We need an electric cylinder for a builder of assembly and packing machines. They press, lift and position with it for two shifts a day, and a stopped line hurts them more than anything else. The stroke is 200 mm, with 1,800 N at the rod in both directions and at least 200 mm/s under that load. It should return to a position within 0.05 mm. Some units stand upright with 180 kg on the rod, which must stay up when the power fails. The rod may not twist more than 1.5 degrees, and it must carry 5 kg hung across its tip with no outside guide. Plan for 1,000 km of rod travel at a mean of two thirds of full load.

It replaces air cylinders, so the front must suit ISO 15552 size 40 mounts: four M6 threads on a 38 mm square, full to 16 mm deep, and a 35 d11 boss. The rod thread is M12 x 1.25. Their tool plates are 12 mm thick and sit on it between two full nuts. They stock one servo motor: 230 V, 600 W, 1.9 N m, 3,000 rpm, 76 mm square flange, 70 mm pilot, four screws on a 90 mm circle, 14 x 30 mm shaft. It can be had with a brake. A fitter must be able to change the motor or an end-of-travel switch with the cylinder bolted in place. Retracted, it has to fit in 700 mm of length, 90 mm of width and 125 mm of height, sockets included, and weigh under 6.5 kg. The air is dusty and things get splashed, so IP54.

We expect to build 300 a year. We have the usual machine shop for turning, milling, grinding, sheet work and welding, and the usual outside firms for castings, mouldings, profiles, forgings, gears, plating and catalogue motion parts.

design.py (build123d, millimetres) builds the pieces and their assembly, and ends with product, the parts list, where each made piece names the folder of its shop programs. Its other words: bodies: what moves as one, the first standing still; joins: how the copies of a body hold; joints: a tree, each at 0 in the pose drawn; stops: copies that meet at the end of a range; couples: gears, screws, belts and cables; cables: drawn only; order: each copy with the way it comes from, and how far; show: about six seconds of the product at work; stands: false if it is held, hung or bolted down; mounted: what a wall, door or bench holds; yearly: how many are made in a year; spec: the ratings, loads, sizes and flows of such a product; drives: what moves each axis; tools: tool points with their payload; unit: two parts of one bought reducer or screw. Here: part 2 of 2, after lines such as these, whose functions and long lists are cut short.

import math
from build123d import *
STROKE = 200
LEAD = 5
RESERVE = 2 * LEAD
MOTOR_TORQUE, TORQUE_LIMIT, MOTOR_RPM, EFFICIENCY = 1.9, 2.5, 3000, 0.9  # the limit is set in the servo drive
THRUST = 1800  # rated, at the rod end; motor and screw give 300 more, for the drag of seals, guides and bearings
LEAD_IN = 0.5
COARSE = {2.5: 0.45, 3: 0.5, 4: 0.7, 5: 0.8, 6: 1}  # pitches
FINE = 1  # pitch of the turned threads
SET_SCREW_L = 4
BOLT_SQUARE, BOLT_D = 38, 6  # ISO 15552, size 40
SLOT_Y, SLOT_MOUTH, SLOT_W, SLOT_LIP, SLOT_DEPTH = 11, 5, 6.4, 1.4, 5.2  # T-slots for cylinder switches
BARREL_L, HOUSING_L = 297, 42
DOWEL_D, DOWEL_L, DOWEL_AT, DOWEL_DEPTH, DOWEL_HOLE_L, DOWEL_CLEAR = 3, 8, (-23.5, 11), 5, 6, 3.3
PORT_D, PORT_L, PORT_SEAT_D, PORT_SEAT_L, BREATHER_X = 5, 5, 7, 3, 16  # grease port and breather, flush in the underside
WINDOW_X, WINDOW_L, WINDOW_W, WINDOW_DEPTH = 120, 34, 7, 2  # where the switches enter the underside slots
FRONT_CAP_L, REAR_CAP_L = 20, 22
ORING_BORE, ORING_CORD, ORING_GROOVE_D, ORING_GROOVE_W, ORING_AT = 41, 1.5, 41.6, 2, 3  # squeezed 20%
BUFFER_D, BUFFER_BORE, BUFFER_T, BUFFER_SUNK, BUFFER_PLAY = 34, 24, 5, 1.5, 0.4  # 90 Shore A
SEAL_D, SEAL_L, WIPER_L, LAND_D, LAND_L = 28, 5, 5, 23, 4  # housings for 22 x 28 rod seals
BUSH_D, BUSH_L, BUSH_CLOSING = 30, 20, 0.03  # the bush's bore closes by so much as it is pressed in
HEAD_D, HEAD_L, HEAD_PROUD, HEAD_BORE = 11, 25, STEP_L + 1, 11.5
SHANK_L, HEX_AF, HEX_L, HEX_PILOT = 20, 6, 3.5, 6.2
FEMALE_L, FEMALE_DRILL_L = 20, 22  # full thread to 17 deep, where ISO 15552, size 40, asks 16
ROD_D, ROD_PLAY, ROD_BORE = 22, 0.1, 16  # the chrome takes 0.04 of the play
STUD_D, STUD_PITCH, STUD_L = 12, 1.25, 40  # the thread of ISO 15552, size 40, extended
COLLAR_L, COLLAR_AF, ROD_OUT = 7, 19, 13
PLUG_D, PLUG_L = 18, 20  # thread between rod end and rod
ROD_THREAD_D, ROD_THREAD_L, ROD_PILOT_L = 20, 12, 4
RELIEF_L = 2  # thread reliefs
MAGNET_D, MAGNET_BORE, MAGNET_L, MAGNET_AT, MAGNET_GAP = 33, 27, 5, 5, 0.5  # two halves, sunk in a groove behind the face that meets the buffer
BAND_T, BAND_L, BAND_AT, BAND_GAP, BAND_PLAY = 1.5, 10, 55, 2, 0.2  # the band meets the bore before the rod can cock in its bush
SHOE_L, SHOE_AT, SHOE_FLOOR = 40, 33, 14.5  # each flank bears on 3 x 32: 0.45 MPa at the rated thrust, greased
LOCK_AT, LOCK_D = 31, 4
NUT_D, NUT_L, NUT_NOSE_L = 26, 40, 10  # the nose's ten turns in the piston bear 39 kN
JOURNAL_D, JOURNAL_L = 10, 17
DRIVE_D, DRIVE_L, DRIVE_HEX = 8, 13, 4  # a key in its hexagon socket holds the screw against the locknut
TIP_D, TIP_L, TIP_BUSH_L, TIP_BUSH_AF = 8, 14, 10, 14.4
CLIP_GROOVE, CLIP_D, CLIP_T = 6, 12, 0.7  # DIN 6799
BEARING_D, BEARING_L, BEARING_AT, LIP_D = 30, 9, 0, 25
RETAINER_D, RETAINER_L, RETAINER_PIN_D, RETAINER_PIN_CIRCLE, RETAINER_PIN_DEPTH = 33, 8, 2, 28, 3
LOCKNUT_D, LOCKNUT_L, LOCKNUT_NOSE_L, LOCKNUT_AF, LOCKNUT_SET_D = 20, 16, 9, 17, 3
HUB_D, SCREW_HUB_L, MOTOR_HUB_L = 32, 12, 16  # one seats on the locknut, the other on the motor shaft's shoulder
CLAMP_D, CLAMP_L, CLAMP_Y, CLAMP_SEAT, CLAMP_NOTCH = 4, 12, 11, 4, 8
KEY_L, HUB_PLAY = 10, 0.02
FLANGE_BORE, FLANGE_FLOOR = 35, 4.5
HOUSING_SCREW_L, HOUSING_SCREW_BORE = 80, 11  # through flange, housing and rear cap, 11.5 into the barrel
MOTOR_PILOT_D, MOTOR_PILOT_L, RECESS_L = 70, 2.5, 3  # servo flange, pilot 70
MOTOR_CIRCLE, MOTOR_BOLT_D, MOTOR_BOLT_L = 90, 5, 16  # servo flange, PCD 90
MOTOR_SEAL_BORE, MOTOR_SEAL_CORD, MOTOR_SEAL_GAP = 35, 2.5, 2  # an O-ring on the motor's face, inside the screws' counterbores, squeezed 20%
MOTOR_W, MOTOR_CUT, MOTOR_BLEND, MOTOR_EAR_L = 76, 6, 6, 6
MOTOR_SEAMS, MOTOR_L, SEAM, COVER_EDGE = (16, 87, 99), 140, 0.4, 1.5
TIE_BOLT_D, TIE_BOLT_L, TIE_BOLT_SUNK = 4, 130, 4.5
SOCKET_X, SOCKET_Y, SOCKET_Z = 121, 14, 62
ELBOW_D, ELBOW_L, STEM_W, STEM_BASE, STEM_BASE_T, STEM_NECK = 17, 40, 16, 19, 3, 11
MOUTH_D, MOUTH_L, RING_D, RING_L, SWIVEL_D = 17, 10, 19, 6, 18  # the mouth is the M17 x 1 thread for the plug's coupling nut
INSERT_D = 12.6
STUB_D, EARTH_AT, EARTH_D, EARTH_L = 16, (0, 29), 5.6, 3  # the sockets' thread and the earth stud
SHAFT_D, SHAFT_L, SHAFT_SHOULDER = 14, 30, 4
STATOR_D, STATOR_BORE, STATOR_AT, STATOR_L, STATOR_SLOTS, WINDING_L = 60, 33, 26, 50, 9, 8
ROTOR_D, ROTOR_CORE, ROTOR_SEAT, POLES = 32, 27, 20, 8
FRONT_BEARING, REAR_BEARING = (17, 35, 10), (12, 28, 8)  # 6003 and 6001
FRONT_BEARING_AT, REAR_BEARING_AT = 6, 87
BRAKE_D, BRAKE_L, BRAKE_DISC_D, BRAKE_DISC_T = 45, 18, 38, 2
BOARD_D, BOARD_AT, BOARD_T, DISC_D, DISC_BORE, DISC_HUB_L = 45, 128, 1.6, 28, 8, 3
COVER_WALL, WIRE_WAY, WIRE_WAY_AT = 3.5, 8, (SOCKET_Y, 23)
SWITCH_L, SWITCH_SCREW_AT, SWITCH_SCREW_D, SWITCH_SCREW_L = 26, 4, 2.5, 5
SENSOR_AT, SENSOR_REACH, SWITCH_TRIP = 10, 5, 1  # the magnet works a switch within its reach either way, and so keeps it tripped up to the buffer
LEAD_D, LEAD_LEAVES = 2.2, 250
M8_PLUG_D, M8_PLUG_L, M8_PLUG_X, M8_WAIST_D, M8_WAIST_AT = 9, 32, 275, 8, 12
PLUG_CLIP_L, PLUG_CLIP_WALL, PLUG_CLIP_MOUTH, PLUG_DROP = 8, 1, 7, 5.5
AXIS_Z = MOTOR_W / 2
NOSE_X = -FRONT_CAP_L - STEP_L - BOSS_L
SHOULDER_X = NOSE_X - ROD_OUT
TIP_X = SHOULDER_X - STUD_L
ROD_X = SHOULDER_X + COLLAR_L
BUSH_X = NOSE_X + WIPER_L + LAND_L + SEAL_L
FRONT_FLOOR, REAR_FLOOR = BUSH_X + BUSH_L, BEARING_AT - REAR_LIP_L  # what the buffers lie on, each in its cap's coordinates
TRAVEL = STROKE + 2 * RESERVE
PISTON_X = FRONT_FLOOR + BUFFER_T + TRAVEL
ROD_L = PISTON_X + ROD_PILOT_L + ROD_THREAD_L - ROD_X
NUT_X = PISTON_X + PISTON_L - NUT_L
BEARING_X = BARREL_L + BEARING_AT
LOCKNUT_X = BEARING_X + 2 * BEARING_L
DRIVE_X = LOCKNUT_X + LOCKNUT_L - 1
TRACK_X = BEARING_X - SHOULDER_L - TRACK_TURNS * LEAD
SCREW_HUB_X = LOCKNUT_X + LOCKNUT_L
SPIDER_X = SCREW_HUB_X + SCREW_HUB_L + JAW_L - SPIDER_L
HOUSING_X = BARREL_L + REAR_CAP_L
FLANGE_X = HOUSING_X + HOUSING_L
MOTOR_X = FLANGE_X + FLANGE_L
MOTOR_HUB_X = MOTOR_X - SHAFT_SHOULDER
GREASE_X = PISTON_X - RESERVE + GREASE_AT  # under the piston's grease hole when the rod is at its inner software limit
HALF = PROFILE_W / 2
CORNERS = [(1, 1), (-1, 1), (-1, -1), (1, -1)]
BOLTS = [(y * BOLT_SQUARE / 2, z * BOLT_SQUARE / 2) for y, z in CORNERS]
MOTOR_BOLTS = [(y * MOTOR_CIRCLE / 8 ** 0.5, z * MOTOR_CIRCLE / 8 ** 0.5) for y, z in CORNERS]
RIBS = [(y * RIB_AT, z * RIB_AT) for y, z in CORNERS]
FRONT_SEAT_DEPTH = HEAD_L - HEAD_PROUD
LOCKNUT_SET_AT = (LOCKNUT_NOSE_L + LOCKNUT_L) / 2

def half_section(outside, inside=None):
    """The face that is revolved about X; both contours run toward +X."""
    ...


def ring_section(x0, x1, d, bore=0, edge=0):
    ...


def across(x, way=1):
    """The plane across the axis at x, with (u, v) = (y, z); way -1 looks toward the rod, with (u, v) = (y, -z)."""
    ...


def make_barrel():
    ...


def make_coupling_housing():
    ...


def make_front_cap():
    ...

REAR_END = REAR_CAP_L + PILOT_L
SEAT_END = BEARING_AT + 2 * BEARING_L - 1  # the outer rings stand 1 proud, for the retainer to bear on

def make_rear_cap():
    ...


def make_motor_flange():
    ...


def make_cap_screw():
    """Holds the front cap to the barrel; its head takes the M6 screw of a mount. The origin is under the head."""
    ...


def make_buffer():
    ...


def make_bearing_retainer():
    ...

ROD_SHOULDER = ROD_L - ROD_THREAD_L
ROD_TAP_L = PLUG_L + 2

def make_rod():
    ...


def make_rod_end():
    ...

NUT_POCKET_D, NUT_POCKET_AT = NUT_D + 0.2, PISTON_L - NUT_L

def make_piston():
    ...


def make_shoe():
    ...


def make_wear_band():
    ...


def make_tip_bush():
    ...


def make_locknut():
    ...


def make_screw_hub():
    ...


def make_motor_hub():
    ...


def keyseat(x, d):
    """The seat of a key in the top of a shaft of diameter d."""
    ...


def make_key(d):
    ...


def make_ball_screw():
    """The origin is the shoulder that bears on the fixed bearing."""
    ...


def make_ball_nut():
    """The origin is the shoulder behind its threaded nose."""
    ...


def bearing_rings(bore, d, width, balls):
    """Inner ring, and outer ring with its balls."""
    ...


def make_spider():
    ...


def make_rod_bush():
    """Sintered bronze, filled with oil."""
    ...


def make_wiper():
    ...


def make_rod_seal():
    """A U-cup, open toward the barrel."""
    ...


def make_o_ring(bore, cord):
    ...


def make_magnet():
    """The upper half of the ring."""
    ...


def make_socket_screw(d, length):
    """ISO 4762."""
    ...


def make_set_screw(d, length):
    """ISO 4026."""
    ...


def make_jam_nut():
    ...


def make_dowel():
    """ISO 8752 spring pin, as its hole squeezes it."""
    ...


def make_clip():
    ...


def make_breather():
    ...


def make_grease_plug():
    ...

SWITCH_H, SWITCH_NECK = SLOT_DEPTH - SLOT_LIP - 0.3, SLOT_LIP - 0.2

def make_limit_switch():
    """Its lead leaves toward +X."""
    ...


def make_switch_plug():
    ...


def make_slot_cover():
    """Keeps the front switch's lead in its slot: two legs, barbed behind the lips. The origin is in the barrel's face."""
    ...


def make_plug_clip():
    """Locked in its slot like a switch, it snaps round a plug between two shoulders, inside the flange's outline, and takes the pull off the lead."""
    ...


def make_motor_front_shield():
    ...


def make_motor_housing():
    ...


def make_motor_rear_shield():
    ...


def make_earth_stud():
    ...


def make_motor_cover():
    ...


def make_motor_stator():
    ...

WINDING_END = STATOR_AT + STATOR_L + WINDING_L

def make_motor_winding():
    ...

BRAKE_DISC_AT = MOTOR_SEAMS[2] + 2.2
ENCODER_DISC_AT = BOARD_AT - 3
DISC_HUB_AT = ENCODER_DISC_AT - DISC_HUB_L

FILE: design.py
def make_motor_shaft():
    front, rear = FRONT_BEARING_AT + FRONT_BEARING[2], REAR_BEARING_AT
    d = SHAFT_D - HUB_PLAY
    with BuildPart() as shaft:
        revolve(half_section([(-SHAFT_L, d, LEAD_IN), (-SHAFT_SHOULDER, d), (-SHAFT_SHOULDER, FRONT_BEARING[0]), (front, FRONT_BEARING[0]), (front, ROTOR_SEAT), (rear, ROTOR_SEAT), (rear, REAR_BEARING[0]),
                              (DISC_HUB_AT, REAR_BEARING[0]), (DISC_HUB_AT, DISC_BORE), (ENCODER_DISC_AT + 1, DISC_BORE)]), Axis.X)
        extrude(keyseat(-SHAFT_SHOULDER - MOTOR_HUB_L / 2, SHAFT_D), SHAFT_D, dir=(0, 0, 1), mode=Mode.SUBTRACT)
    return shaft.part


def make_motor_rotor():
    with BuildPart() as rotor:
        revolve(ring_section(STATOR_AT, STATOR_AT + STATOR_L, ROTOR_D, ROTOR_SEAT), Axis.X)
        with BuildSketch(across(STATOR_AT)):  # gaps between the magnets
            with PolarLocations(ROTOR_D / 2, POLES):
                Rectangle(ROTOR_D - ROTOR_CORE, 2)
        extrude(amount=STATOR_L, mode=Mode.SUBTRACT)
    return rotor.part


def make_motor_brake():
    """Counter plate, spacer ring, armature and coil body, round the friction disc."""
    x0, disc_end = MOTOR_SEAMS[2], BRAKE_DISC_AT + BRAKE_DISC_T
    with BuildPart() as brake:
        revolve(half_section([(x0, BRAKE_D), (x0 + BRAKE_L, BRAKE_D, LEAD_IN)],
                             [(x0, 20), (BRAKE_DISC_AT - 0.2, 20), (BRAKE_DISC_AT - 0.2, BRAKE_DISC_D + 1), (disc_end + 0.2, BRAKE_DISC_D + 1), (disc_end + 0.2, 16), (x0 + BRAKE_L, 16)]), Axis.X)
        with BuildSketch(across(x0 + BRAKE_L)):  # posts for the encoder board
            with PolarLocations(BOARD_D / 2 - 3.5, 3, 90):
                Circle(2.5)
        extrude(amount=BOARD_AT - x0 - BRAKE_L)
    return brake.part


def make_brake_disc():
    with BuildPart() as disc:
        revolve(ring_section(BRAKE_DISC_AT, BRAKE_DISC_AT + BRAKE_DISC_T, BRAKE_DISC_D, REAR_BEARING[0]), Axis.X)
    return disc.part


def make_encoder_disc():
    with BuildPart() as disc:
        revolve(half_section([(DISC_HUB_AT, REAR_BEARING[0]), (ENCODER_DISC_AT, REAR_BEARING[0]), (ENCODER_DISC_AT, DISC_D), (ENCODER_DISC_AT + 1, DISC_D)],
                             [(DISC_HUB_AT, DISC_BORE), (ENCODER_DISC_AT + 1, DISC_BORE)]), Axis.X)
    return disc.part


BOARD_PLUG_AT, BOARD_PLUG = (SOCKET_Y, 9), (8, 6, 4)


def make_encoder_board():
    with BuildPart() as board:
        revolve(ring_section(BOARD_AT, BOARD_AT + BOARD_T, BOARD_D), Axis.X)
        with Locations(across(BOARD_AT, -1)):  # read head
            with Locations((0, DISC_D / 2 - 3)):
                Box(6, 5, 1.4, align=(Align.CENTER, Align.CENTER, Align.MIN))
        with Locations(across(BOARD_AT + BOARD_T)):  # controller, line driver and the cable's header
            with Locations((-4, 0)):
                Box(10, 10, 1.4, align=(Align.CENTER, Align.CENTER, Align.MIN))
            with Locations((6, -12)):
                Box(5, 4, 1.5, align=(Align.CENTER, Align.CENTER, Align.MIN))
            with Locations(BOARD_PLUG_AT):
                Box(*BOARD_PLUG, align=(Align.CENTER, Align.CENTER, Align.MIN))
    return board.part


SOCKET_H = SOCKET_Z - MOTOR_W / 2
MOUTH_X = STEM_W / 2 + 0.5 - ELBOW_L
INSERT_AT = MOUTH_X + 8


def make_socket():
    """An angled M17 socket; the origin is under the middle of its base."""
    back = MOUTH_X + ELBOW_L
    with BuildPart() as shell:
        with BuildSketch():
            RectangleRounded(STEM_BASE, STEM_BASE, 3)
        extrude(amount=STEM_BASE_T)
        Cylinder(SWIVEL_D / 2, STEM_NECK - 2, align=(Align.CENTER, Align.CENTER, Align.MIN))  # swivel
        Cylinder(STEM_W / 2 - 0.5, STEM_NECK, align=(Align.CENTER, Align.CENTER, Align.MIN))
        with BuildSketch(Plane.XY.offset(STEM_NECK)):
            RectangleRounded(STEM_W, STEM_W, 4)
        extrude(amount=SOCKET_H - STEM_NECK)
        ring = MOUTH_X + MOUTH_L
        barrel = [(MOUTH_X, MOUTH_D, LEAD_IN), (ring, MOUTH_D), (ring, RING_D, LEAD_IN), (ring + RING_L, RING_D, LEAD_IN), (ring + RING_L, ELBOW_D - 2), (ring + RING_L + 1, ELBOW_D - 2),
                  (ring + RING_L + 1, ELBOW_D), (back, ELBOW_D, 1)]
        level = Axis((0, 0, SOCKET_H), (1, 0, 0))
        revolve(Pos(0, 0, SOCKET_H) * half_section(barrel), level)
        revolve(Pos(0, 0, SOCKET_H) * ring_section(MOUTH_X, back - 2, INSERT_D), level, mode=Mode.SUBTRACT)
        Cylinder(STUB_D / 2, COVER_WALL, align=(Align.CENTER, Align.CENTER, Align.MAX))
        with Locations((0, 0, SOCKET_H)):
            Cylinder(INSERT_D / 2 - 0.3, SOCKET_H + COVER_WALL, align=(Align.CENTER, Align.CENTER, Align.MAX), mode=Mode.SUBTRACT)
    return shell.part


def socket_insert(pins, pin_d):
    """The contact carrier, with its pins and its key, on the shell's origin."""
    face = Plane((INSERT_AT, 0, SOCKET_H), x_dir=(0, 1, 0), z_dir=(1, 0, 0))
    with BuildPart() as insert:
        with BuildSketch(face):
            Circle(INSERT_D / 2)
        extrude(amount=MOUTH_L)
        with BuildSketch(face):
            with PolarLocations(INSERT_D / 2 - 3, pins, 90 + 180 / pins):
                Circle(pin_d / 2)
            with Locations((0, INSERT_D / 2 - 0.8)):
                Rectangle(1.6, 1.2)
        extrude(amount=-6)
    return insert.part


def make_power_contacts():
    return socket_insert(6, 1)


def make_signal_contacts():
    return socket_insert(8, 0.8)


def at(x, y=0.0, z=0.0, turn=(0, 0, 0)):
    """A place measured from the cylinder's axis."""
    return Location((x, y, AXIS_Z + z), turn)


def facing(x, y, z, way):
    """A place for a standard part whose +Z points along `way`."""
    return Location(Plane((x, y, AXIS_Z + z), z_dir=way))


FRONT, REAR, UP, DOWN, NEAR, FAR = (-1, 0, 0), (1, 0, 0), (0, 0, 1), (0, 0, -1), (0, -1, 0), (0, 1, 0)
SCREW_HUB_PLACE = at(SCREW_HUB_X, turn=(-90, 0, 0))
MOTOR_HUB_PLACE = at(MOTOR_HUB_X, turn=(90, 0, 180))
SWITCH_Z = SLOT_LIP - HALF
MAGNET_X = PISTON_X + MAGNET_AT
SWITCHES = [(MAGNET_X + MAGNET_L / 2 - limit + way * (SWITCH_TRIP + SENSOR_REACH) - SENSOR_AT, way * SLOT_Y) for limit, way in ((RESERVE + STROKE, -1), (RESERVE, 1))]
CLIPS = [(M8_PLUG_X + M8_WAIST_AT - PLUG_CLIP_L, y) for _, y in SWITCHES]
SLOT_COVER_X = SWITCHES[0][0] + SWITCH_L + 2

if __name__ == "__main__":
    cap_screw, buffer, o_ring, magnet, dowel, shoe = make_cap_screw(), make_buffer(), make_o_ring(ORING_BORE, ORING_CORD), make_magnet(), make_dowel(), make_shoe()
    housing_screw, motor_screw, clamp_screw = make_socket_screw(BOLT_D, HOUSING_SCREW_L), make_socket_screw(MOTOR_BOLT_D, MOTOR_BOLT_L), make_socket_screw(CLAMP_D, CLAMP_L)
    switch, switch_screw, switch_plug, plug_clip = make_limit_switch(), make_set_screw(SWITCH_SCREW_D, SWITCH_SCREW_L), make_switch_plug(), make_plug_clip()
    thrust_inner, thrust_outer = bearing_rings(JOURNAL_D, BEARING_D, BEARING_L, 9)
    front_inner, front_outer = bearing_rings(*FRONT_BEARING, 8)
    rear_inner, rear_outer = bearing_rings(*REAR_BEARING, 8)
    motor, shell, tie_bolt = at(MOTOR_X), make_socket(), make_socket_screw(TIE_BOLT_D, TIE_BOLT_L)
    sockets = [at(MOTOR_X + SOCKET_X, y, MOTOR_W / 2) for y in (-SOCKET_Y, SOCKET_Y)]
    assembly = Compound(children=[
        at(0) * make_barrel(),  # Barrel-1
        at(0) * make_front_cap(),  # Front cap-1
        at(BARREL_L) * make_rear_cap(),  # Rear cap-1
        at(HOUSING_X) * make_coupling_housing(),  # Coupling housing-1
        at(FLANGE_X) * make_motor_flange(),  # Motor flange-1
        *[at(FRONT_SEAT_DEPTH - FRONT_CAP_L, y, z) * cap_screw for y, z in BOLTS],  # Cap screw
        *[facing(FLANGE_X + FLANGE_FLOOR, y, z, REAR) * housing_screw for y, z in BOLTS],  # Housing screw
        *[facing(MOTOR_X + MOTOR_EAR_L, y, z, REAR) * motor_screw for y, z in MOTOR_BOLTS],  # Motor screw
        *[facing(x - way[0] * DOWEL_DEPTH, *DOWEL_AT, way) * dowel for x, way in ((0, FRONT), (BARREL_L, REAR), (HOUSING_X, FRONT), (HOUSING_X + HOUSING_L, REAR))],  # Dowel
        *[facing(x, 0, 0, REAR) * o_ring for x in (ORING_AT, BARREL_L - ORING_AT, HOUSING_X + ORING_AT, FLANGE_X - ORING_AT)],  # O-ring
        facing(MOTOR_X - MOTOR_PILOT_L - MOTOR_SEAL_GAP / 2, 0, 0, REAR) * make_o_ring(MOTOR_SEAL_BORE, MOTOR_SEAL_CORD),  # Motor O-ring-1
        *[at(x) * buffer for x in (FRONT_FLOOR, BARREL_L + REAR_FLOOR - BUFFER_T)],  # Buffer
        at(NOSE_X) * make_wiper(),  # Wiper-1
        at(BUSH_X - SEAL_L) * make_rod_seal(),  # Rod seal-1
        at(BUSH_X) * make_rod_bush(),  # Rod bush-1
        *[at(BEARING_X + k * BEARING_L) * thrust_outer for k in range(2)],  # Bearing outer ring
        *[at(BEARING_X + k * BEARING_L) * thrust_inner for k in range(2)],  # Bearing inner ring
        at(LOCKNUT_X) * make_bearing_retainer(),  # Bearing retainer-1
        facing(BREATHER_X, 0, PORT_SEAT_L - HALF, DOWN) * make_breather(),  # Breather-1
        facing(GREASE_X, 0, PORT_SEAT_L - HALF, DOWN) * make_grease_plug(),  # Grease plug-1
        *[at(x, y, SWITCH_Z) * switch for x, y in SWITCHES],  # Limit switch
        *[facing(x + SWITCH_SCREW_AT, y, SLOT_DEPTH - HALF - SWITCH_SCREW_L, DOWN) * switch_screw for x, y in SWITCHES + CLIPS],  # Switch screw
        *[at(M8_PLUG_X, y, -HALF - PLUG_DROP) * switch_plug for _, y in CLIPS],  # Switch plug
        *[at(x, y, SWITCH_Z) * plug_clip for x, y in CLIPS],  # Plug clip
        at(SLOT_COVER_X, -SLOT_Y, -HALF) * make_slot_cover(),  # Slot cover-1
        at(ROD_X) * make_rod(),  # Rod-1
        at(SHOULDER_X) * make_rod_end(),  # Rod end-1
        at(SHOULDER_X, turn=(0, -90, 30)) * make_jam_nut(),  # Jam nut-1
        at(PISTON_X) * make_piston(),  # Piston-1
        *[at(PISTON_X + SHOE_AT, way * SHOE_FLOOR, 0, (-90 * way, 0, 0)) * shoe for way in (1, -1)],  # Shoe
        at(PISTON_X + BAND_AT, turn=(90, 0, 0)) * make_wear_band(),  # Wear band-1
        *[at(MAGNET_X, turn=(angle, 0, 0)) * magnet for angle in (0, 180)],  # Magnet
        at(NUT_X) * make_ball_nut(),  # Ball nut-1
        facing(PISTON_X + LOCK_AT, 0, NUT_D / 2 + SET_SCREW_L, UP) * make_set_screw(LOCK_D, SET_SCREW_L),  # Nut set screw-1
        at(BEARING_X, turn=(-90, 0, 0)) * make_ball_screw(),  # Ball screw-1
        at(TRACK_X - TIP_BUSH_L - 0.1) * make_tip_bush(),  # Tip bush-1
        at(TRACK_X - TIP_BUSH_L - 0.2, turn=(0, -90, 0)) * make_clip(),  # Tip clip-1
        at(LOCKNUT_X) * make_locknut(),  # Locknut-1
        facing(LOCKNUT_X + LOCKNUT_SET_AT, 0, JOURNAL_D / 2 + SET_SCREW_L, UP) * make_set_screw(LOCKNUT_SET_D, SET_SCREW_L),  # Locknut set screw-1
        SCREW_HUB_PLACE * make_screw_hub(),  # Screw hub-1
        at(SCREW_HUB_X + SCREW_HUB_L / 2, turn=(-90, 0, 0)) * make_key(DRIVE_D),  # Screw key-1
        at(SPIDER_X, turn=(-90, 0, 0)) * make_spider(),  # Spider-1
        MOTOR_HUB_PLACE * make_motor_hub(),  # Motor hub-1
        at(MOTOR_HUB_X - MOTOR_HUB_L / 2, turn=(90, 0, 0)) * make_key(SHAFT_D),  # Motor key-1
        *[hub * Location((length / 2, CLAMP_Y, CLAMP_SEAT)) * clamp_screw for hub, length in ((SCREW_HUB_PLACE, SCREW_HUB_L), (MOTOR_HUB_PLACE, MOTOR_HUB_L))],  # Clamp screw
        motor * make_motor_front_shield(),  # Motor front shield-1
        motor * make_motor_housing(),  # Motor housing-1
        motor * make_motor_rear_shield(),  # Motor rear shield-1
        motor * make_motor_cover(),  # Motor cover-1
        motor * make_motor_stator(),  # Motor stator-1
        motor * make_motor_winding(),  # Motor winding-1
        at(MOTOR_X, turn=(90, 0, 0)) * make_motor_shaft(),  # Motor shaft-1
        motor * make_motor_rotor(),  # Motor rotor-1
        at(MOTOR_X + FRONT_BEARING_AT) * front_outer,  # Motor front bearing outer ring-1
        at(MOTOR_X + FRONT_BEARING_AT) * front_inner,  # Motor front bearing inner ring-1
        at(MOTOR_X + REAR_BEARING_AT) * rear_outer,  # Motor rear bearing outer ring-1
        at(MOTOR_X + REAR_BEARING_AT) * rear_inner,  # Motor rear bearing inner ring-1
        motor * make_motor_brake(),  # Brake-1
        motor * make_brake_disc(),  # Brake disc-1
        motor * make_encoder_disc(),  # Encoder disc-1
        motor * make_encoder_board(),  # Encoder board-1
        *[facing(MOTOR_X + MOTOR_L - TIE_BOLT_SUNK, y, z, REAR) * tie_bolt for y, z in RIBS],  # Motor tie bolt
        at(MOTOR_X + MOTOR_SEAMS[2], *EARTH_AT) * make_earth_stud(),  # Earth stud-1
        sockets[0] * shell,  # Power socket-1
        sockets[0] * make_power_contacts(),  # Power contacts-1
        sockets[1] * shell,  # Signal socket-1
        sockets[1] * make_signal_contacts(),  # Signal contacts-1
    ])


def thread(male, d, pitch, start, end):
    """A thread between two points, or between two stations on the axis."""
    start, end = ([p, 0, 0] if isinstance(p, (int, float)) else list(p) for p in (start, end))
    return {"male": male, "d": d, "pitch": pitch, "from": start, "to": end}


def made(name, material, finish, **more):
    return {name: {"folder": name.lower().replace(" ", "_"), "material": material, "finish": finish, **more}}


def bought(name, what, finish, material, grams, **more):
    return {name: {"bought": what, "finish": finish, "material": material, "grams": grams, **more}}


def copies(name, first, last):
    return [f"{name}-{k}" for k in range(first, last + 1)]


def put(names, way, travel):
    return {"put": [names] if isinstance(names, str) else names, "from": list(way), "travel": travel}


def wire(d, finish, *points):
    """A lead inside the motor, from its socket to its load; the points (x from the flange face, y, z from the axis, heading) begin at the load."""
    return {"d": d, "finish": finish, "through": [["frame", [MOTOR_X + x, y, AXIS_Z + z], [-v for v in way]] for x, y, z, way in points[::-1]]}


def to_socket(side, dy, dz, dx):
    """A lead's way from under the cover up through a socket's stem to the back of its contact carrier."""
    y = side * SOCKET_Y + dy
    return [(SOCKET_X + dx, y, MOTOR_W / 2 - COVER_WALL, UP), (SOCKET_X + dx, y, SOCKET_Z - 10, UP), (SOCKET_X + INSERT_AT + MOUTH_L, y, SOCKET_Z + dz, FRONT)]


def from_winding(side, dy, dz):
    """A lead's way from the end winding through the rear shield and past the brake."""
    y, z = side * WIRE_WAY_AT[0] + dy, WIRE_WAY_AT[1] + dz
    return [(WINDING_END, y, z, REAR), (MOTOR_SEAMS[2] + 12, y, z, REAR)]


def switch_lead(x, y):
    """Rearward in the slot, and out through its mouth to the plug."""
    z = AXIS_Z + SWITCH_Z + SWITCH_H / 2
    points = [(x + SWITCH_L, y, z), (LEAD_LEAVES, y, z), (M8_PLUG_X, y, AXIS_Z - HALF - PLUG_DROP)]
    return {"d": LEAD_D, "finish": "black rubber", "through": [["frame", list(point), list(REAR)] for point in points]}


def by_window(name, x, length):
    """Into an underside slot through its window, and along it to x."""
    return {"put": [name], "path": [[WINDOW_X - length / 2 - x, 0, 0], [0, 0, -8]]}


RATED_FORCE, PEAK_FORCE = (math.floor(2 * math.pi * EFFICIENCY * torque / LEAD * 10) * 100 for torque in (MOTOR_TORQUE, TORQUE_LIMIT))
ALUMINIUM, PROFILE_ALLOY, STEEL = "aluminium 6061-T6", "aluminium 6063-T6", "steel"
BLACK, ANODISED = "#333335 paint", "#38383a anodised"
SERVO = "AC servo motor 230 V 600 W, 1.9 N m, 3000 rpm, flange 76, with 24 V 2 N m holding brake, thermistor and multi-turn absolute encoder"
BALL_SCREW = "ball screw 14 x 5 C7, Ca 11.7 kN, with machined ends and five-circuit M20x1 nut"
THRUST_BEARING = "angular contact ball bearing 7200 B 2RS, 10 x 30 x 9, matched for back-to-back preload"
SWITCH = "magnetic cylinder switch for T-slot, PNP NC 24 V 0.1 A, with lead and M8 plug"
POWER_SOCKET = "angled power inlet socket M17x1, keyed, 6 poles, 630 V 9 A"
SIGNAL_SOCKET = "angled signal socket M17x1, keyed, 8 poles, 60 V 1 A"
SOCKET_THREAD = [thread(True, STUB_D, FINE, (0, 0, 0), (0, 0, -COVER_WALL))]
FOOT_THREAD = [thread(False, SWITCH_SCREW_D, COARSE[SWITCH_SCREW_D], (SWITCH_SCREW_AT, 0, -SWITCH_NECK), (SWITCH_SCREW_AT, 0, SWITCH_H))]
MOTOR_FIXED = ["Motor front shield-1", "Motor housing-1", "Motor rear shield-1", "Motor cover-1", "Motor stator-1", "Motor winding-1", "Motor front bearing outer ring-1",
               "Motor rear bearing outer ring-1", "Brake-1", "Encoder board-1", "Earth stud-1"]
MOTOR_TURNING = ["Motor shaft-1", "Motor rotor-1", "Motor front bearing inner ring-1", "Motor rear bearing inner ring-1", "Brake disc-1", "Encoder disc-1"]

product = {
    "name": "Electric cylinder, size 40, stroke 200, with in-line servo motor",
    "yearly": 300,
    "pieces": {
        **made("Barrel", PROFILE_ALLOY, "aluminium"),  # barrel, housing and flange are clear anodised
        **made("Coupling housing", PROFILE_ALLOY, "aluminium"),
        **made("Front cap", ALUMINIUM, ANODISED),
        **made("Rear cap", ALUMINIUM, ANODISED, threads=[thread(False, RETAINER_D, FINE, SEAT_END + RELIEF_L, REAR_END)]),
        **made("Motor flange", ALUMINIUM, "aluminium"),
        **made("Cap screw", "steel C45", "zinc steel", threads=[thread(True, BOLT_D, 1, 2, SHANK_L), thread(False, BOLT_D, 1, HEX_L - HEAD_L, FEMALE_L - HEAD_L)]),
        **made("Buffer", "rubber NBR", "black rubber"),
        **made("Bearing retainer", "steel C45", "blackened steel", threads=[thread(True, RETAINER_D, FINE, 0, RETAINER_L)]),
        **made("Rod", "steel C45", "chrome", threads=[thread(False, PLUG_D, FINE, 0, ROD_TAP_L), thread(True, ROD_THREAD_D, FINE, ROD_SHOULDER + RELIEF_L, ROD_L)]),
        **made("Rod end", "steel C45", "zinc steel", threads=[thread(True, STUD_D, STUD_PITCH, -STUD_L, -RELIEF_L), thread(True, PLUG_D, FINE, COLLAR_L + RELIEF_L, COLLAR_L + PLUG_L)]),
        **made("Piston", ALUMINIUM, "aluminium", threads=[thread(False, ROD_THREAD_D, FINE, ROD_PILOT_L, NUT_POCKET_AT)]),
        **made("Shoe", "acetal (POM)", "white plastic"),
        **made("Wear band", "acetal (POM)", "white plastic", flexible=True),
        **made("Tip bush", "acetal (POM)", "white plastic"),
        **made("Locknut", "steel C45", "blackened steel", threads=[thread(False, JOURNAL_D, FINE, 0, LOCKNUT_L)]),
        **made("Screw hub", "aluminium 7075-T6", "aluminium"),
        **made("Motor hub", "aluminium 7075-T6", "aluminium"),
        **bought("Ball screw", BALL_SCREW, STEEL, STEEL, 310, threads=[thread(True, JOURNAL_D, FINE, JOURNAL_L, DRIVE_X - BEARING_X)]),
        **bought("Ball nut", BALL_SCREW, STEEL, STEEL, 126, threads=[thread(True, ROD_THREAD_D, FINE, -NUT_NOSE_L, 0)]),
        **bought("Bearing outer ring", THRUST_BEARING, STEEL, STEEL, 22),
        **bought("Bearing inner ring", THRUST_BEARING, STEEL, STEEL, 8),
        **bought("Spider", "coupling spider 32, polyurethane 98 Shore A", "red rubber", "TPU", 4),
        **bought("Rod bush", f"oil-filled sintered bronze bush {ROD_D} x {BUSH_D} x {BUSH_L}", "bronze", "sintered bronze", 43),
        **bought("Wiper", "steel-cased rod wiper 22 x 28 x 5, polyurethane", "black rubber", "TPU", 1.5),
        **bought("Rod seal", "rod seal 22 x 28 x 4.5, polyurethane", "blue rubber", "TPU", 1.2),
        **bought("Magnet", f"half-ring magnet {MAGNET_D} x {MAGNET_BORE} x {MAGNET_L}, bonded neodymium, magnetised along the axis", "dark grey plastic", "magnet", 4),
        **bought("Screw key", "parallel key DIN 6885 A 2x2x10", STEEL, STEEL, 0.3),
        **bought("Motor key", "parallel key DIN 6885 A 5x5x10", STEEL, STEEL, 1.8),
        **bought("Dowel", f"slotted spring pin ISO 8752 {DOWEL_D}x{DOWEL_L}", "blackened steel", "spring steel", 0.3),
        **bought("Breather", "slotted sintered breather M5", "brass", "brass", 1.3, threads=[thread(True, PORT_D, COARSE[PORT_D], (0, 0, 0), (0, 0, -PORT_L))]),
        **bought("Grease plug", "socket screw plug M5, sealant coated", "zinc steel", STEEL, 1.2, threads=[thread(True, PORT_D, COARSE[PORT_D], (0, 0, 0), (0, 0, -PORT_L))]),
        **bought("Limit switch", SWITCH, "black plastic", "PA6", 2, threads=FOOT_THREAD),
        **bought("Switch plug", "plug M8, 3 poles, moulded on its lead", "black plastic", "PA6", 6),
        **bought("Plug clip", "screw-locked clip for an M8 plug, for T-slot 5", "black plastic", "PA6", 0.7, threads=FOOT_THREAD),
        **bought("Slot cover", "cover strip for T-slot 5, cut to length", "grey rubber", "TPE", 2.3),
        **bought("Locknut set screw", f"brass-tipped set screw M{LOCKNUT_SET_D} x {SET_SCREW_L}", "blackened steel", STEEL, 0.2,
                 threads=[thread(True, LOCKNUT_SET_D, COARSE[LOCKNUT_SET_D], (0, 0, 0), (0, 0, -SET_SCREW_L))]),
        **bought("Motor front shield", SERVO, BLACK, "aluminium", 204,
                 threads=[thread(False, TIE_BOLT_D, COARSE[TIE_BOLT_D], (MOTOR_SEAMS[0], y, z), (MOTOR_L - TIE_BOLT_SUNK - TIE_BOLT_L - 2, y, z)) for y, z in RIBS]),
        **bought("Motor housing", SERVO, BLACK, "aluminium", 466),
        **bought("Motor rear shield", SERVO, BLACK, "aluminium", 161),
        **bought("Motor cover", SERVO, BLACK, "aluminium", 170,
                 threads=[thread(False, STUB_D, FINE, (SOCKET_X, y, MOTOR_W / 2), (SOCKET_X, y, MOTOR_W / 2 - COVER_WALL)) for y in (-SOCKET_Y, SOCKET_Y)]),
        **bought("Motor stator", SERVO, "dark steel", "electrical steel M270-35A", 488),
        **bought("Motor winding", SERVO, "copper", "copper", 230),
        **bought("Motor shaft", SERVO, STEEL, STEEL, 270),
        **bought("Motor rotor", SERVO, "nickel", STEEL, 170),
        **bought("Motor front bearing outer ring", SERVO, STEEL, STEEL, 27),
        **bought("Motor front bearing inner ring", SERVO, STEEL, STEEL, 12),
        **bought("Motor rear bearing outer ring", SERVO, STEEL, STEEL, 15),
        **bought("Motor rear bearing inner ring", SERVO, STEEL, STEEL, 7),
        **bought("Brake", SERVO, "zinc steel", STEEL, 200),
        **bought("Brake disc", SERVO, "brown plastic", "phenolic laminate", 4),
        **bought("Encoder disc", SERVO, "aluminium", "aluminium", 2),
        **bought("Encoder board", SERVO, "green plastic", "FR4", 6),
        **bought("Earth stud", SERVO, "brass", "brass", 0.7),
        **bought("Power socket", POWER_SOCKET, "chrome", "zinc", 42, threads=SOCKET_THREAD),
        **bought("Power contacts", POWER_SOCKET, "black plastic", "PA6", 4),
        **bought("Signal socket", SIGNAL_SOCKET, "chrome", "zinc", 42, threads=SOCKET_THREAD),
        **bought("Signal contacts", SIGNAL_SOCKET, "black plastic", "PA6", 4),
        **bought("Motor tie bolt", f"socket-head tie bolt M{TIE_BOLT_D} x {TIE_BOLT_L}", "blackened steel", STEEL, 13,
                 threads=[thread(True, TIE_BOLT_D, COARSE[TIE_BOLT_D], (0, 0, 20 - TIE_BOLT_L), (0, 0, -TIE_BOLT_L))]),
        "Housing screw": {"bought": f"ISO4762 M{BOLT_D}x{HOUSING_SCREW_L}"},
        "Motor screw": {"bought": f"ISO4762 M{MOTOR_BOLT_D}x{MOTOR_BOLT_L}", "finish": "zinc steel"},
        "Clamp screw": {"bought": f"ISO4762 M{CLAMP_D}x{CLAMP_L}"},
        "Nut set screw": {"bought": f"ISO4026 M{LOCK_D}x{SET_SCREW_L}"},
        "Switch screw": {"bought": f"ISO4026 M{SWITCH_SCREW_D}x{SWITCH_SCREW_L}"},
        "Jam nut": {"bought": f"ISO4032 M{STUD_D}x{STUD_PITCH}", "finish": "zinc steel"},
        "Tip clip": {"bought": f"DIN6799 {CLIP_GROOVE}"},
        "O-ring": {"bought": f"ORING {ORING_BORE}x{ORING_CORD}"},
        "Motor O-ring": {"bought": f"ORING {MOTOR_SEAL_BORE}x{MOTOR_SEAL_CORD}"},
    },

    "bodies": {
        "frame": ["Barrel-1"],
        "rod": ["Rod-1", "Rod end-1", "Jam nut-1", "Piston-1", "Shoe-1", "Shoe-2", "Wear band-1", "Magnet-1", "Magnet-2", "Ball nut-1", "Nut set screw-1"],
        "spindle": ["Ball screw-1", "Bearing inner ring-1", "Bearing inner ring-2", "Tip bush-1", "Tip clip-1", "Locknut-1", "Locknut set screw-1", "Screw hub-1", "Screw key-1",
                    "Spider-1", "Motor hub-1", "Motor key-1", "Clamp screw-1", "Clamp screw-2", *MOTOR_TURNING],
    },
    "joins": [
        ["Rod bush-1", "Front cap-1", "press"], ["Wiper-1", "Front cap-1", "press"], ["Buffer-1", "Front cap-1", "glue"], ["Buffer-2", "Rear cap-1", "glue"],
        ["Dowel-1", "Barrel-1", "press"], ["Dowel-2", "Barrel-1", "press"], ["Dowel-3", "Coupling housing-1", "press"], ["Dowel-4", "Coupling housing-1", "press"],
        ["Shoe-1", "Piston-1", "press"], ["Shoe-2", "Piston-1", "press"], ["Magnet-1", "Piston-1", "glue"], ["Magnet-2", "Piston-1", "glue"],
        ["Screw hub-1", "Ball screw-1", "clamp"], ["Motor hub-1", "Motor shaft-1", "clamp"],
        ["Slot cover-1", "Barrel-1", "snap"], ["Switch plug-1", "Plug clip-1", "snap"], ["Switch plug-2", "Plug clip-2", "snap"],
        # Threads in the thrust path are drawn up to a shoulder and bonded with medium thread locker.
        ["Rod end-1", "Rod-1", "glue"], ["Rod-1", "Piston-1", "glue"], ["Ball nut-1", "Piston-1", "glue"], ["Bearing retainer-1", "Rear cap-1", "glue"],
    ],
    "joints": [
        {"name": "stroke", "type": "slide", "on": "frame", "moves": "rod", "at": [BUSH_X, 0, AXIS_Z], "axis": list(FRONT), "range": [0, TRAVEL]},
        {"name": "spindle", "type": "hinge", "on": "frame", "moves": "spindle", "at": [BEARING_X + BEARING_L, 0, AXIS_Z], "axis": list(REAR)},
    ],
    "stops": [{"joint": "stroke", "at": 0, "between": ["Piston-1", "Buffer-2"]}, {"joint": "stroke", "at": TRAVEL, "between": ["Piston-1", "Buffer-1"]}],
    "couples": [{"follows": "spindle", "drive": "stroke", "ratio": 360 / LEAD, "between": ["Ball screw-1", "Ball nut-1"], "unit": True}],
    # The forces are those at the nut, before the drag. The brake's 2 N m holds the 1.3 N m with which the rated thrust turns the screw backward.
    "drives": [{"joint": "stroke", "by": ["Motor stator-1", "Motor rotor-1"], "rated": RATED_FORCE, "peak": PEAK_FORCE, "speed": MOTOR_RPM * LEAD / 60, "brake": True}],
    "tools": [{"on": "Rod end-1", "at": [TIP_X, 0, AXIS_Z], "payload_kg": 5}],
    # Rails, all from the servo drive in the machine's cabinet, which is left out:
    #   230 V three-phase PWM, 3.3 A rated, 4.4 A at the torque limit: power socket (M17, 9 A a pin), leads U, V, W of 0.75 mm2 to the winding, earth to its stud on the rear shield
    #   24 V 0.3 A from the drive's brake output: power socket, red and blue leads to the brake's coil; the springs apply it when the rail drops
    #   5 V 0.15 A and serial data from the feedback input: signal socket, four-core cable to the encoder board's header
    #   thermistor input: signal socket, two leads to the PTC in the end winding
    #   24 V 0.1 A to two limit inputs: an M8 plug and a three-core lead to each limit switch
    # The cabinet holds the 6 A breaker and the 24 V fuses; the drive trips on overcurrent and on the thermistor.
    # The machine's stop button opens the drive's two safe-torque-off channels and the brake rail.
    "cables": [
        *[wire(1.6, colour, *from_winding(-1, dy, 0), *to_socket(-1, dy, 0, 0)) for dy, colour in ((-2, "brown plastic"), (0, "black plastic"), (2, "grey plastic"))],
        wire(1.6, "#7aa821 plastic", (MOTOR_SEAMS[2] + EARTH_L, *EARTH_AT, REAR), (MOTOR_SEAMS[2] + 14, -SOCKET_Y / 2, EARTH_AT[1] - 3, (0.6, -0.8, 0)), *to_socket(-1, 0, -2, -2)),
        *[wire(1.2, colour, (MOTOR_SEAMS[2] + BRAKE_L, dy - SOCKET_Y, 12, REAR), *to_socket(-1, dy, 3, 3)) for dy, colour in ((-1, "red plastic"), (1, "blue plastic"))],
        *[wire(1, "white plastic", *from_winding(1, dy, 0), *to_socket(1, dy, -2, -2)) for dy in (-1, 1)],
        wire(2, "black plastic", (BOARD_AT + BOARD_T + 2.4, SOCKET_Y, BOARD_PLUG_AT[1] + BOARD_PLUG[1] / 2, UP), *to_socket(1, 0, 2, 2.5)),
        *[switch_lead(x, y) for x, y in SWITCHES],
    ],
    "order": [
        put("Rear cap-1", UP, 0),
        put(["Bearing outer ring-1", "Bearing inner ring-1"], REAR, 35),
        put(["Bearing outer ring-2", "Bearing inner ring-2"], REAR, 25),
        put("Bearing retainer-1", REAR, 15),
        put("Buffer-2", FRONT, 10),
        put("O-ring-2", FRONT, 10),
        put("O-ring-3", REAR, 10),
        {"group": "piston", "steps": [
            put("Piston-1", UP, 0),  # held by its flats throughout, so that the shoes take no tightening torque
            put("Magnet-1", UP, 20), put("Magnet-2", DOWN, 20), put("Wear band-1", REAR, 20), put("Shoe-1", FAR, 10), put("Shoe-2", NEAR, 10),
            put(["Ball screw-1", "Ball nut-1"], REAR, BARREL_L),  # pin spanner, 15 N m
            put("Nut set screw-1", UP, 20),  # set screws with thread locker
            put("Tip bush-1", FRONT, 20), put("Tip clip-1", DOWN, 30),
            # The rod is only run in by hand: 30 N m on the rod end's flats then draws up both of its threads at once, and no tool touches the chrome.
            put("Rod-1", FRONT, ROD_L), put("Rod end-1", FRONT, 20)]},
        put("@piston", FRONT, 65),
        put("Locknut-1", REAR, 35),  # 6 N m, by a tube socket round the key that holds the screw
        put("Locknut set screw-1", UP, 25),
        {"group": "barrel", "steps": [put("Barrel-1", UP, 0), put("Dowel-1", FRONT, 10), put("Dowel-2", REAR, 10), put("Breather-1", DOWN, 10), put("Grease plug-1", DOWN, 10)]},
        put("@barrel", FRONT, BARREL_L - TIP_X + 10),  # bore and guides greased
        put("Screw key-1", FAR, 30),
        put("Screw hub-1", REAR, 20),  # home against the locknut
        put("Clamp screw-1", FAR, 30),  # both clamp screws 4 N m, in the open
        {"group": "housing", "steps": [put("Coupling housing-1", UP, 0), put("Dowel-3", FRONT, 10), put("Dowel-4", REAR, 10)]},
        put("@housing", REAR, 45),
        {"group": "flange", "steps": [put("Motor flange-1", UP, 0), put("O-ring-4", FRONT, 10)]},
        put("@flange", REAR, 15),
        put(copies("Housing screw", 1, 4), REAR, HOUSING_SCREW_L + 15),  # 6 N m, crosswise
        {"group": "front", "steps": [put("Front cap-1", UP, 0), put("Rod seal-1", REAR, 50), put("Rod bush-1", REAR, 45), put("Buffer-1", REAR, 20), put("O-ring-1", REAR, 10), put("Wiper-1", FRONT, 10)]},
        put("@front", FRONT, 110),  # over a thin sleeve on the rod end, which guards the lips
        put(copies("Cap screw", 1, 4), FRONT, 70),  # 5 N m, with thread locker
        put("Motor O-ring-1", REAR, 15),
        {"group": "motor", "steps": [put(MOTOR_FIXED + MOTOR_TURNING, UP, 0), put(copies("Motor tie bolt", 1, 4), REAR, MOTOR_L),
                                     put(["Power socket-1", "Power contacts-1"], UP, 40), put(["Signal socket-1", "Signal contacts-1"], UP, 40),
                                     put("Motor key-1", NEAR, 40), put("Motor hub-1", FRONT, 30),  # home against the shaft's shoulder
                                     put("Clamp screw-2", NEAR, 45), put("Spider-1", FRONT, 20)]},
        put("@motor", REAR, 45),  # the lead-ins of spider and jaws turn the free screw into line
        # The motor's screws are laid into its corner reliefs, where a ball-end driver reaches them at 12 degrees.
        *[{"put": [f"Motor screw-{k + 1}"], "path": [[MOTOR_BOLT_L + 2, 0, 0], [0, 20 * y, 20 * z]]} for k, (y, z) in enumerate(CORNERS)],
        put("Jam nut-1", FRONT, 45),  # tightened against a spanner on the rod end's flats
        *[by_window(f"Plug clip-{k + 1}", x, 2 * PLUG_CLIP_L) for k, (x, _) in enumerate(CLIPS)],
        *[by_window(f"Limit switch-{k + 1}", x, SWITCH_L) for k, (x, _) in enumerate(SWITCHES)],
        put(copies("Switch screw", 1, 4), DOWN, 8),
        put("Slot cover-1", DOWN, 8),
        put(copies("Switch plug", 1, 2), DOWN, 10),
    ],
    "show": [{"move": {"stroke": RESERVE + out}, "seconds": seconds} for out, seconds in ((0, 0.4), (STROKE - 20, 1.2), (STROKE, 1), (STROKE / 2, 0.8), (STROKE, 1), (0, 1.6))],
    "stands": False,
    "mounted": copies("Cap screw", 1, 4),
    "spec": {
        "grams": 5300,
        "size": [MOTOR_X + MOTOR_L - TIP_X, None, None],
        "volts": 230, "watts": 600, "ip": 54,
        "loads": [{"on": "Rod end-1", "newtons": THRUST, "way": list(way), "at": [TIP_X, 0, AXIS_Z]} for way in (REAR, FRONT)] + [{"joint": "spindle", "newton_metres": TORQUE_LIMIT}],
        "mates": [["Rod end-1", f"M{STUD_D}x{STUD_PITCH}"], ["Front cap-1", f"holes {BOLT_SQUARE}"], ["Motor flange-1", f"PCD {MOTOR_CIRCLE}"]],
    },
}
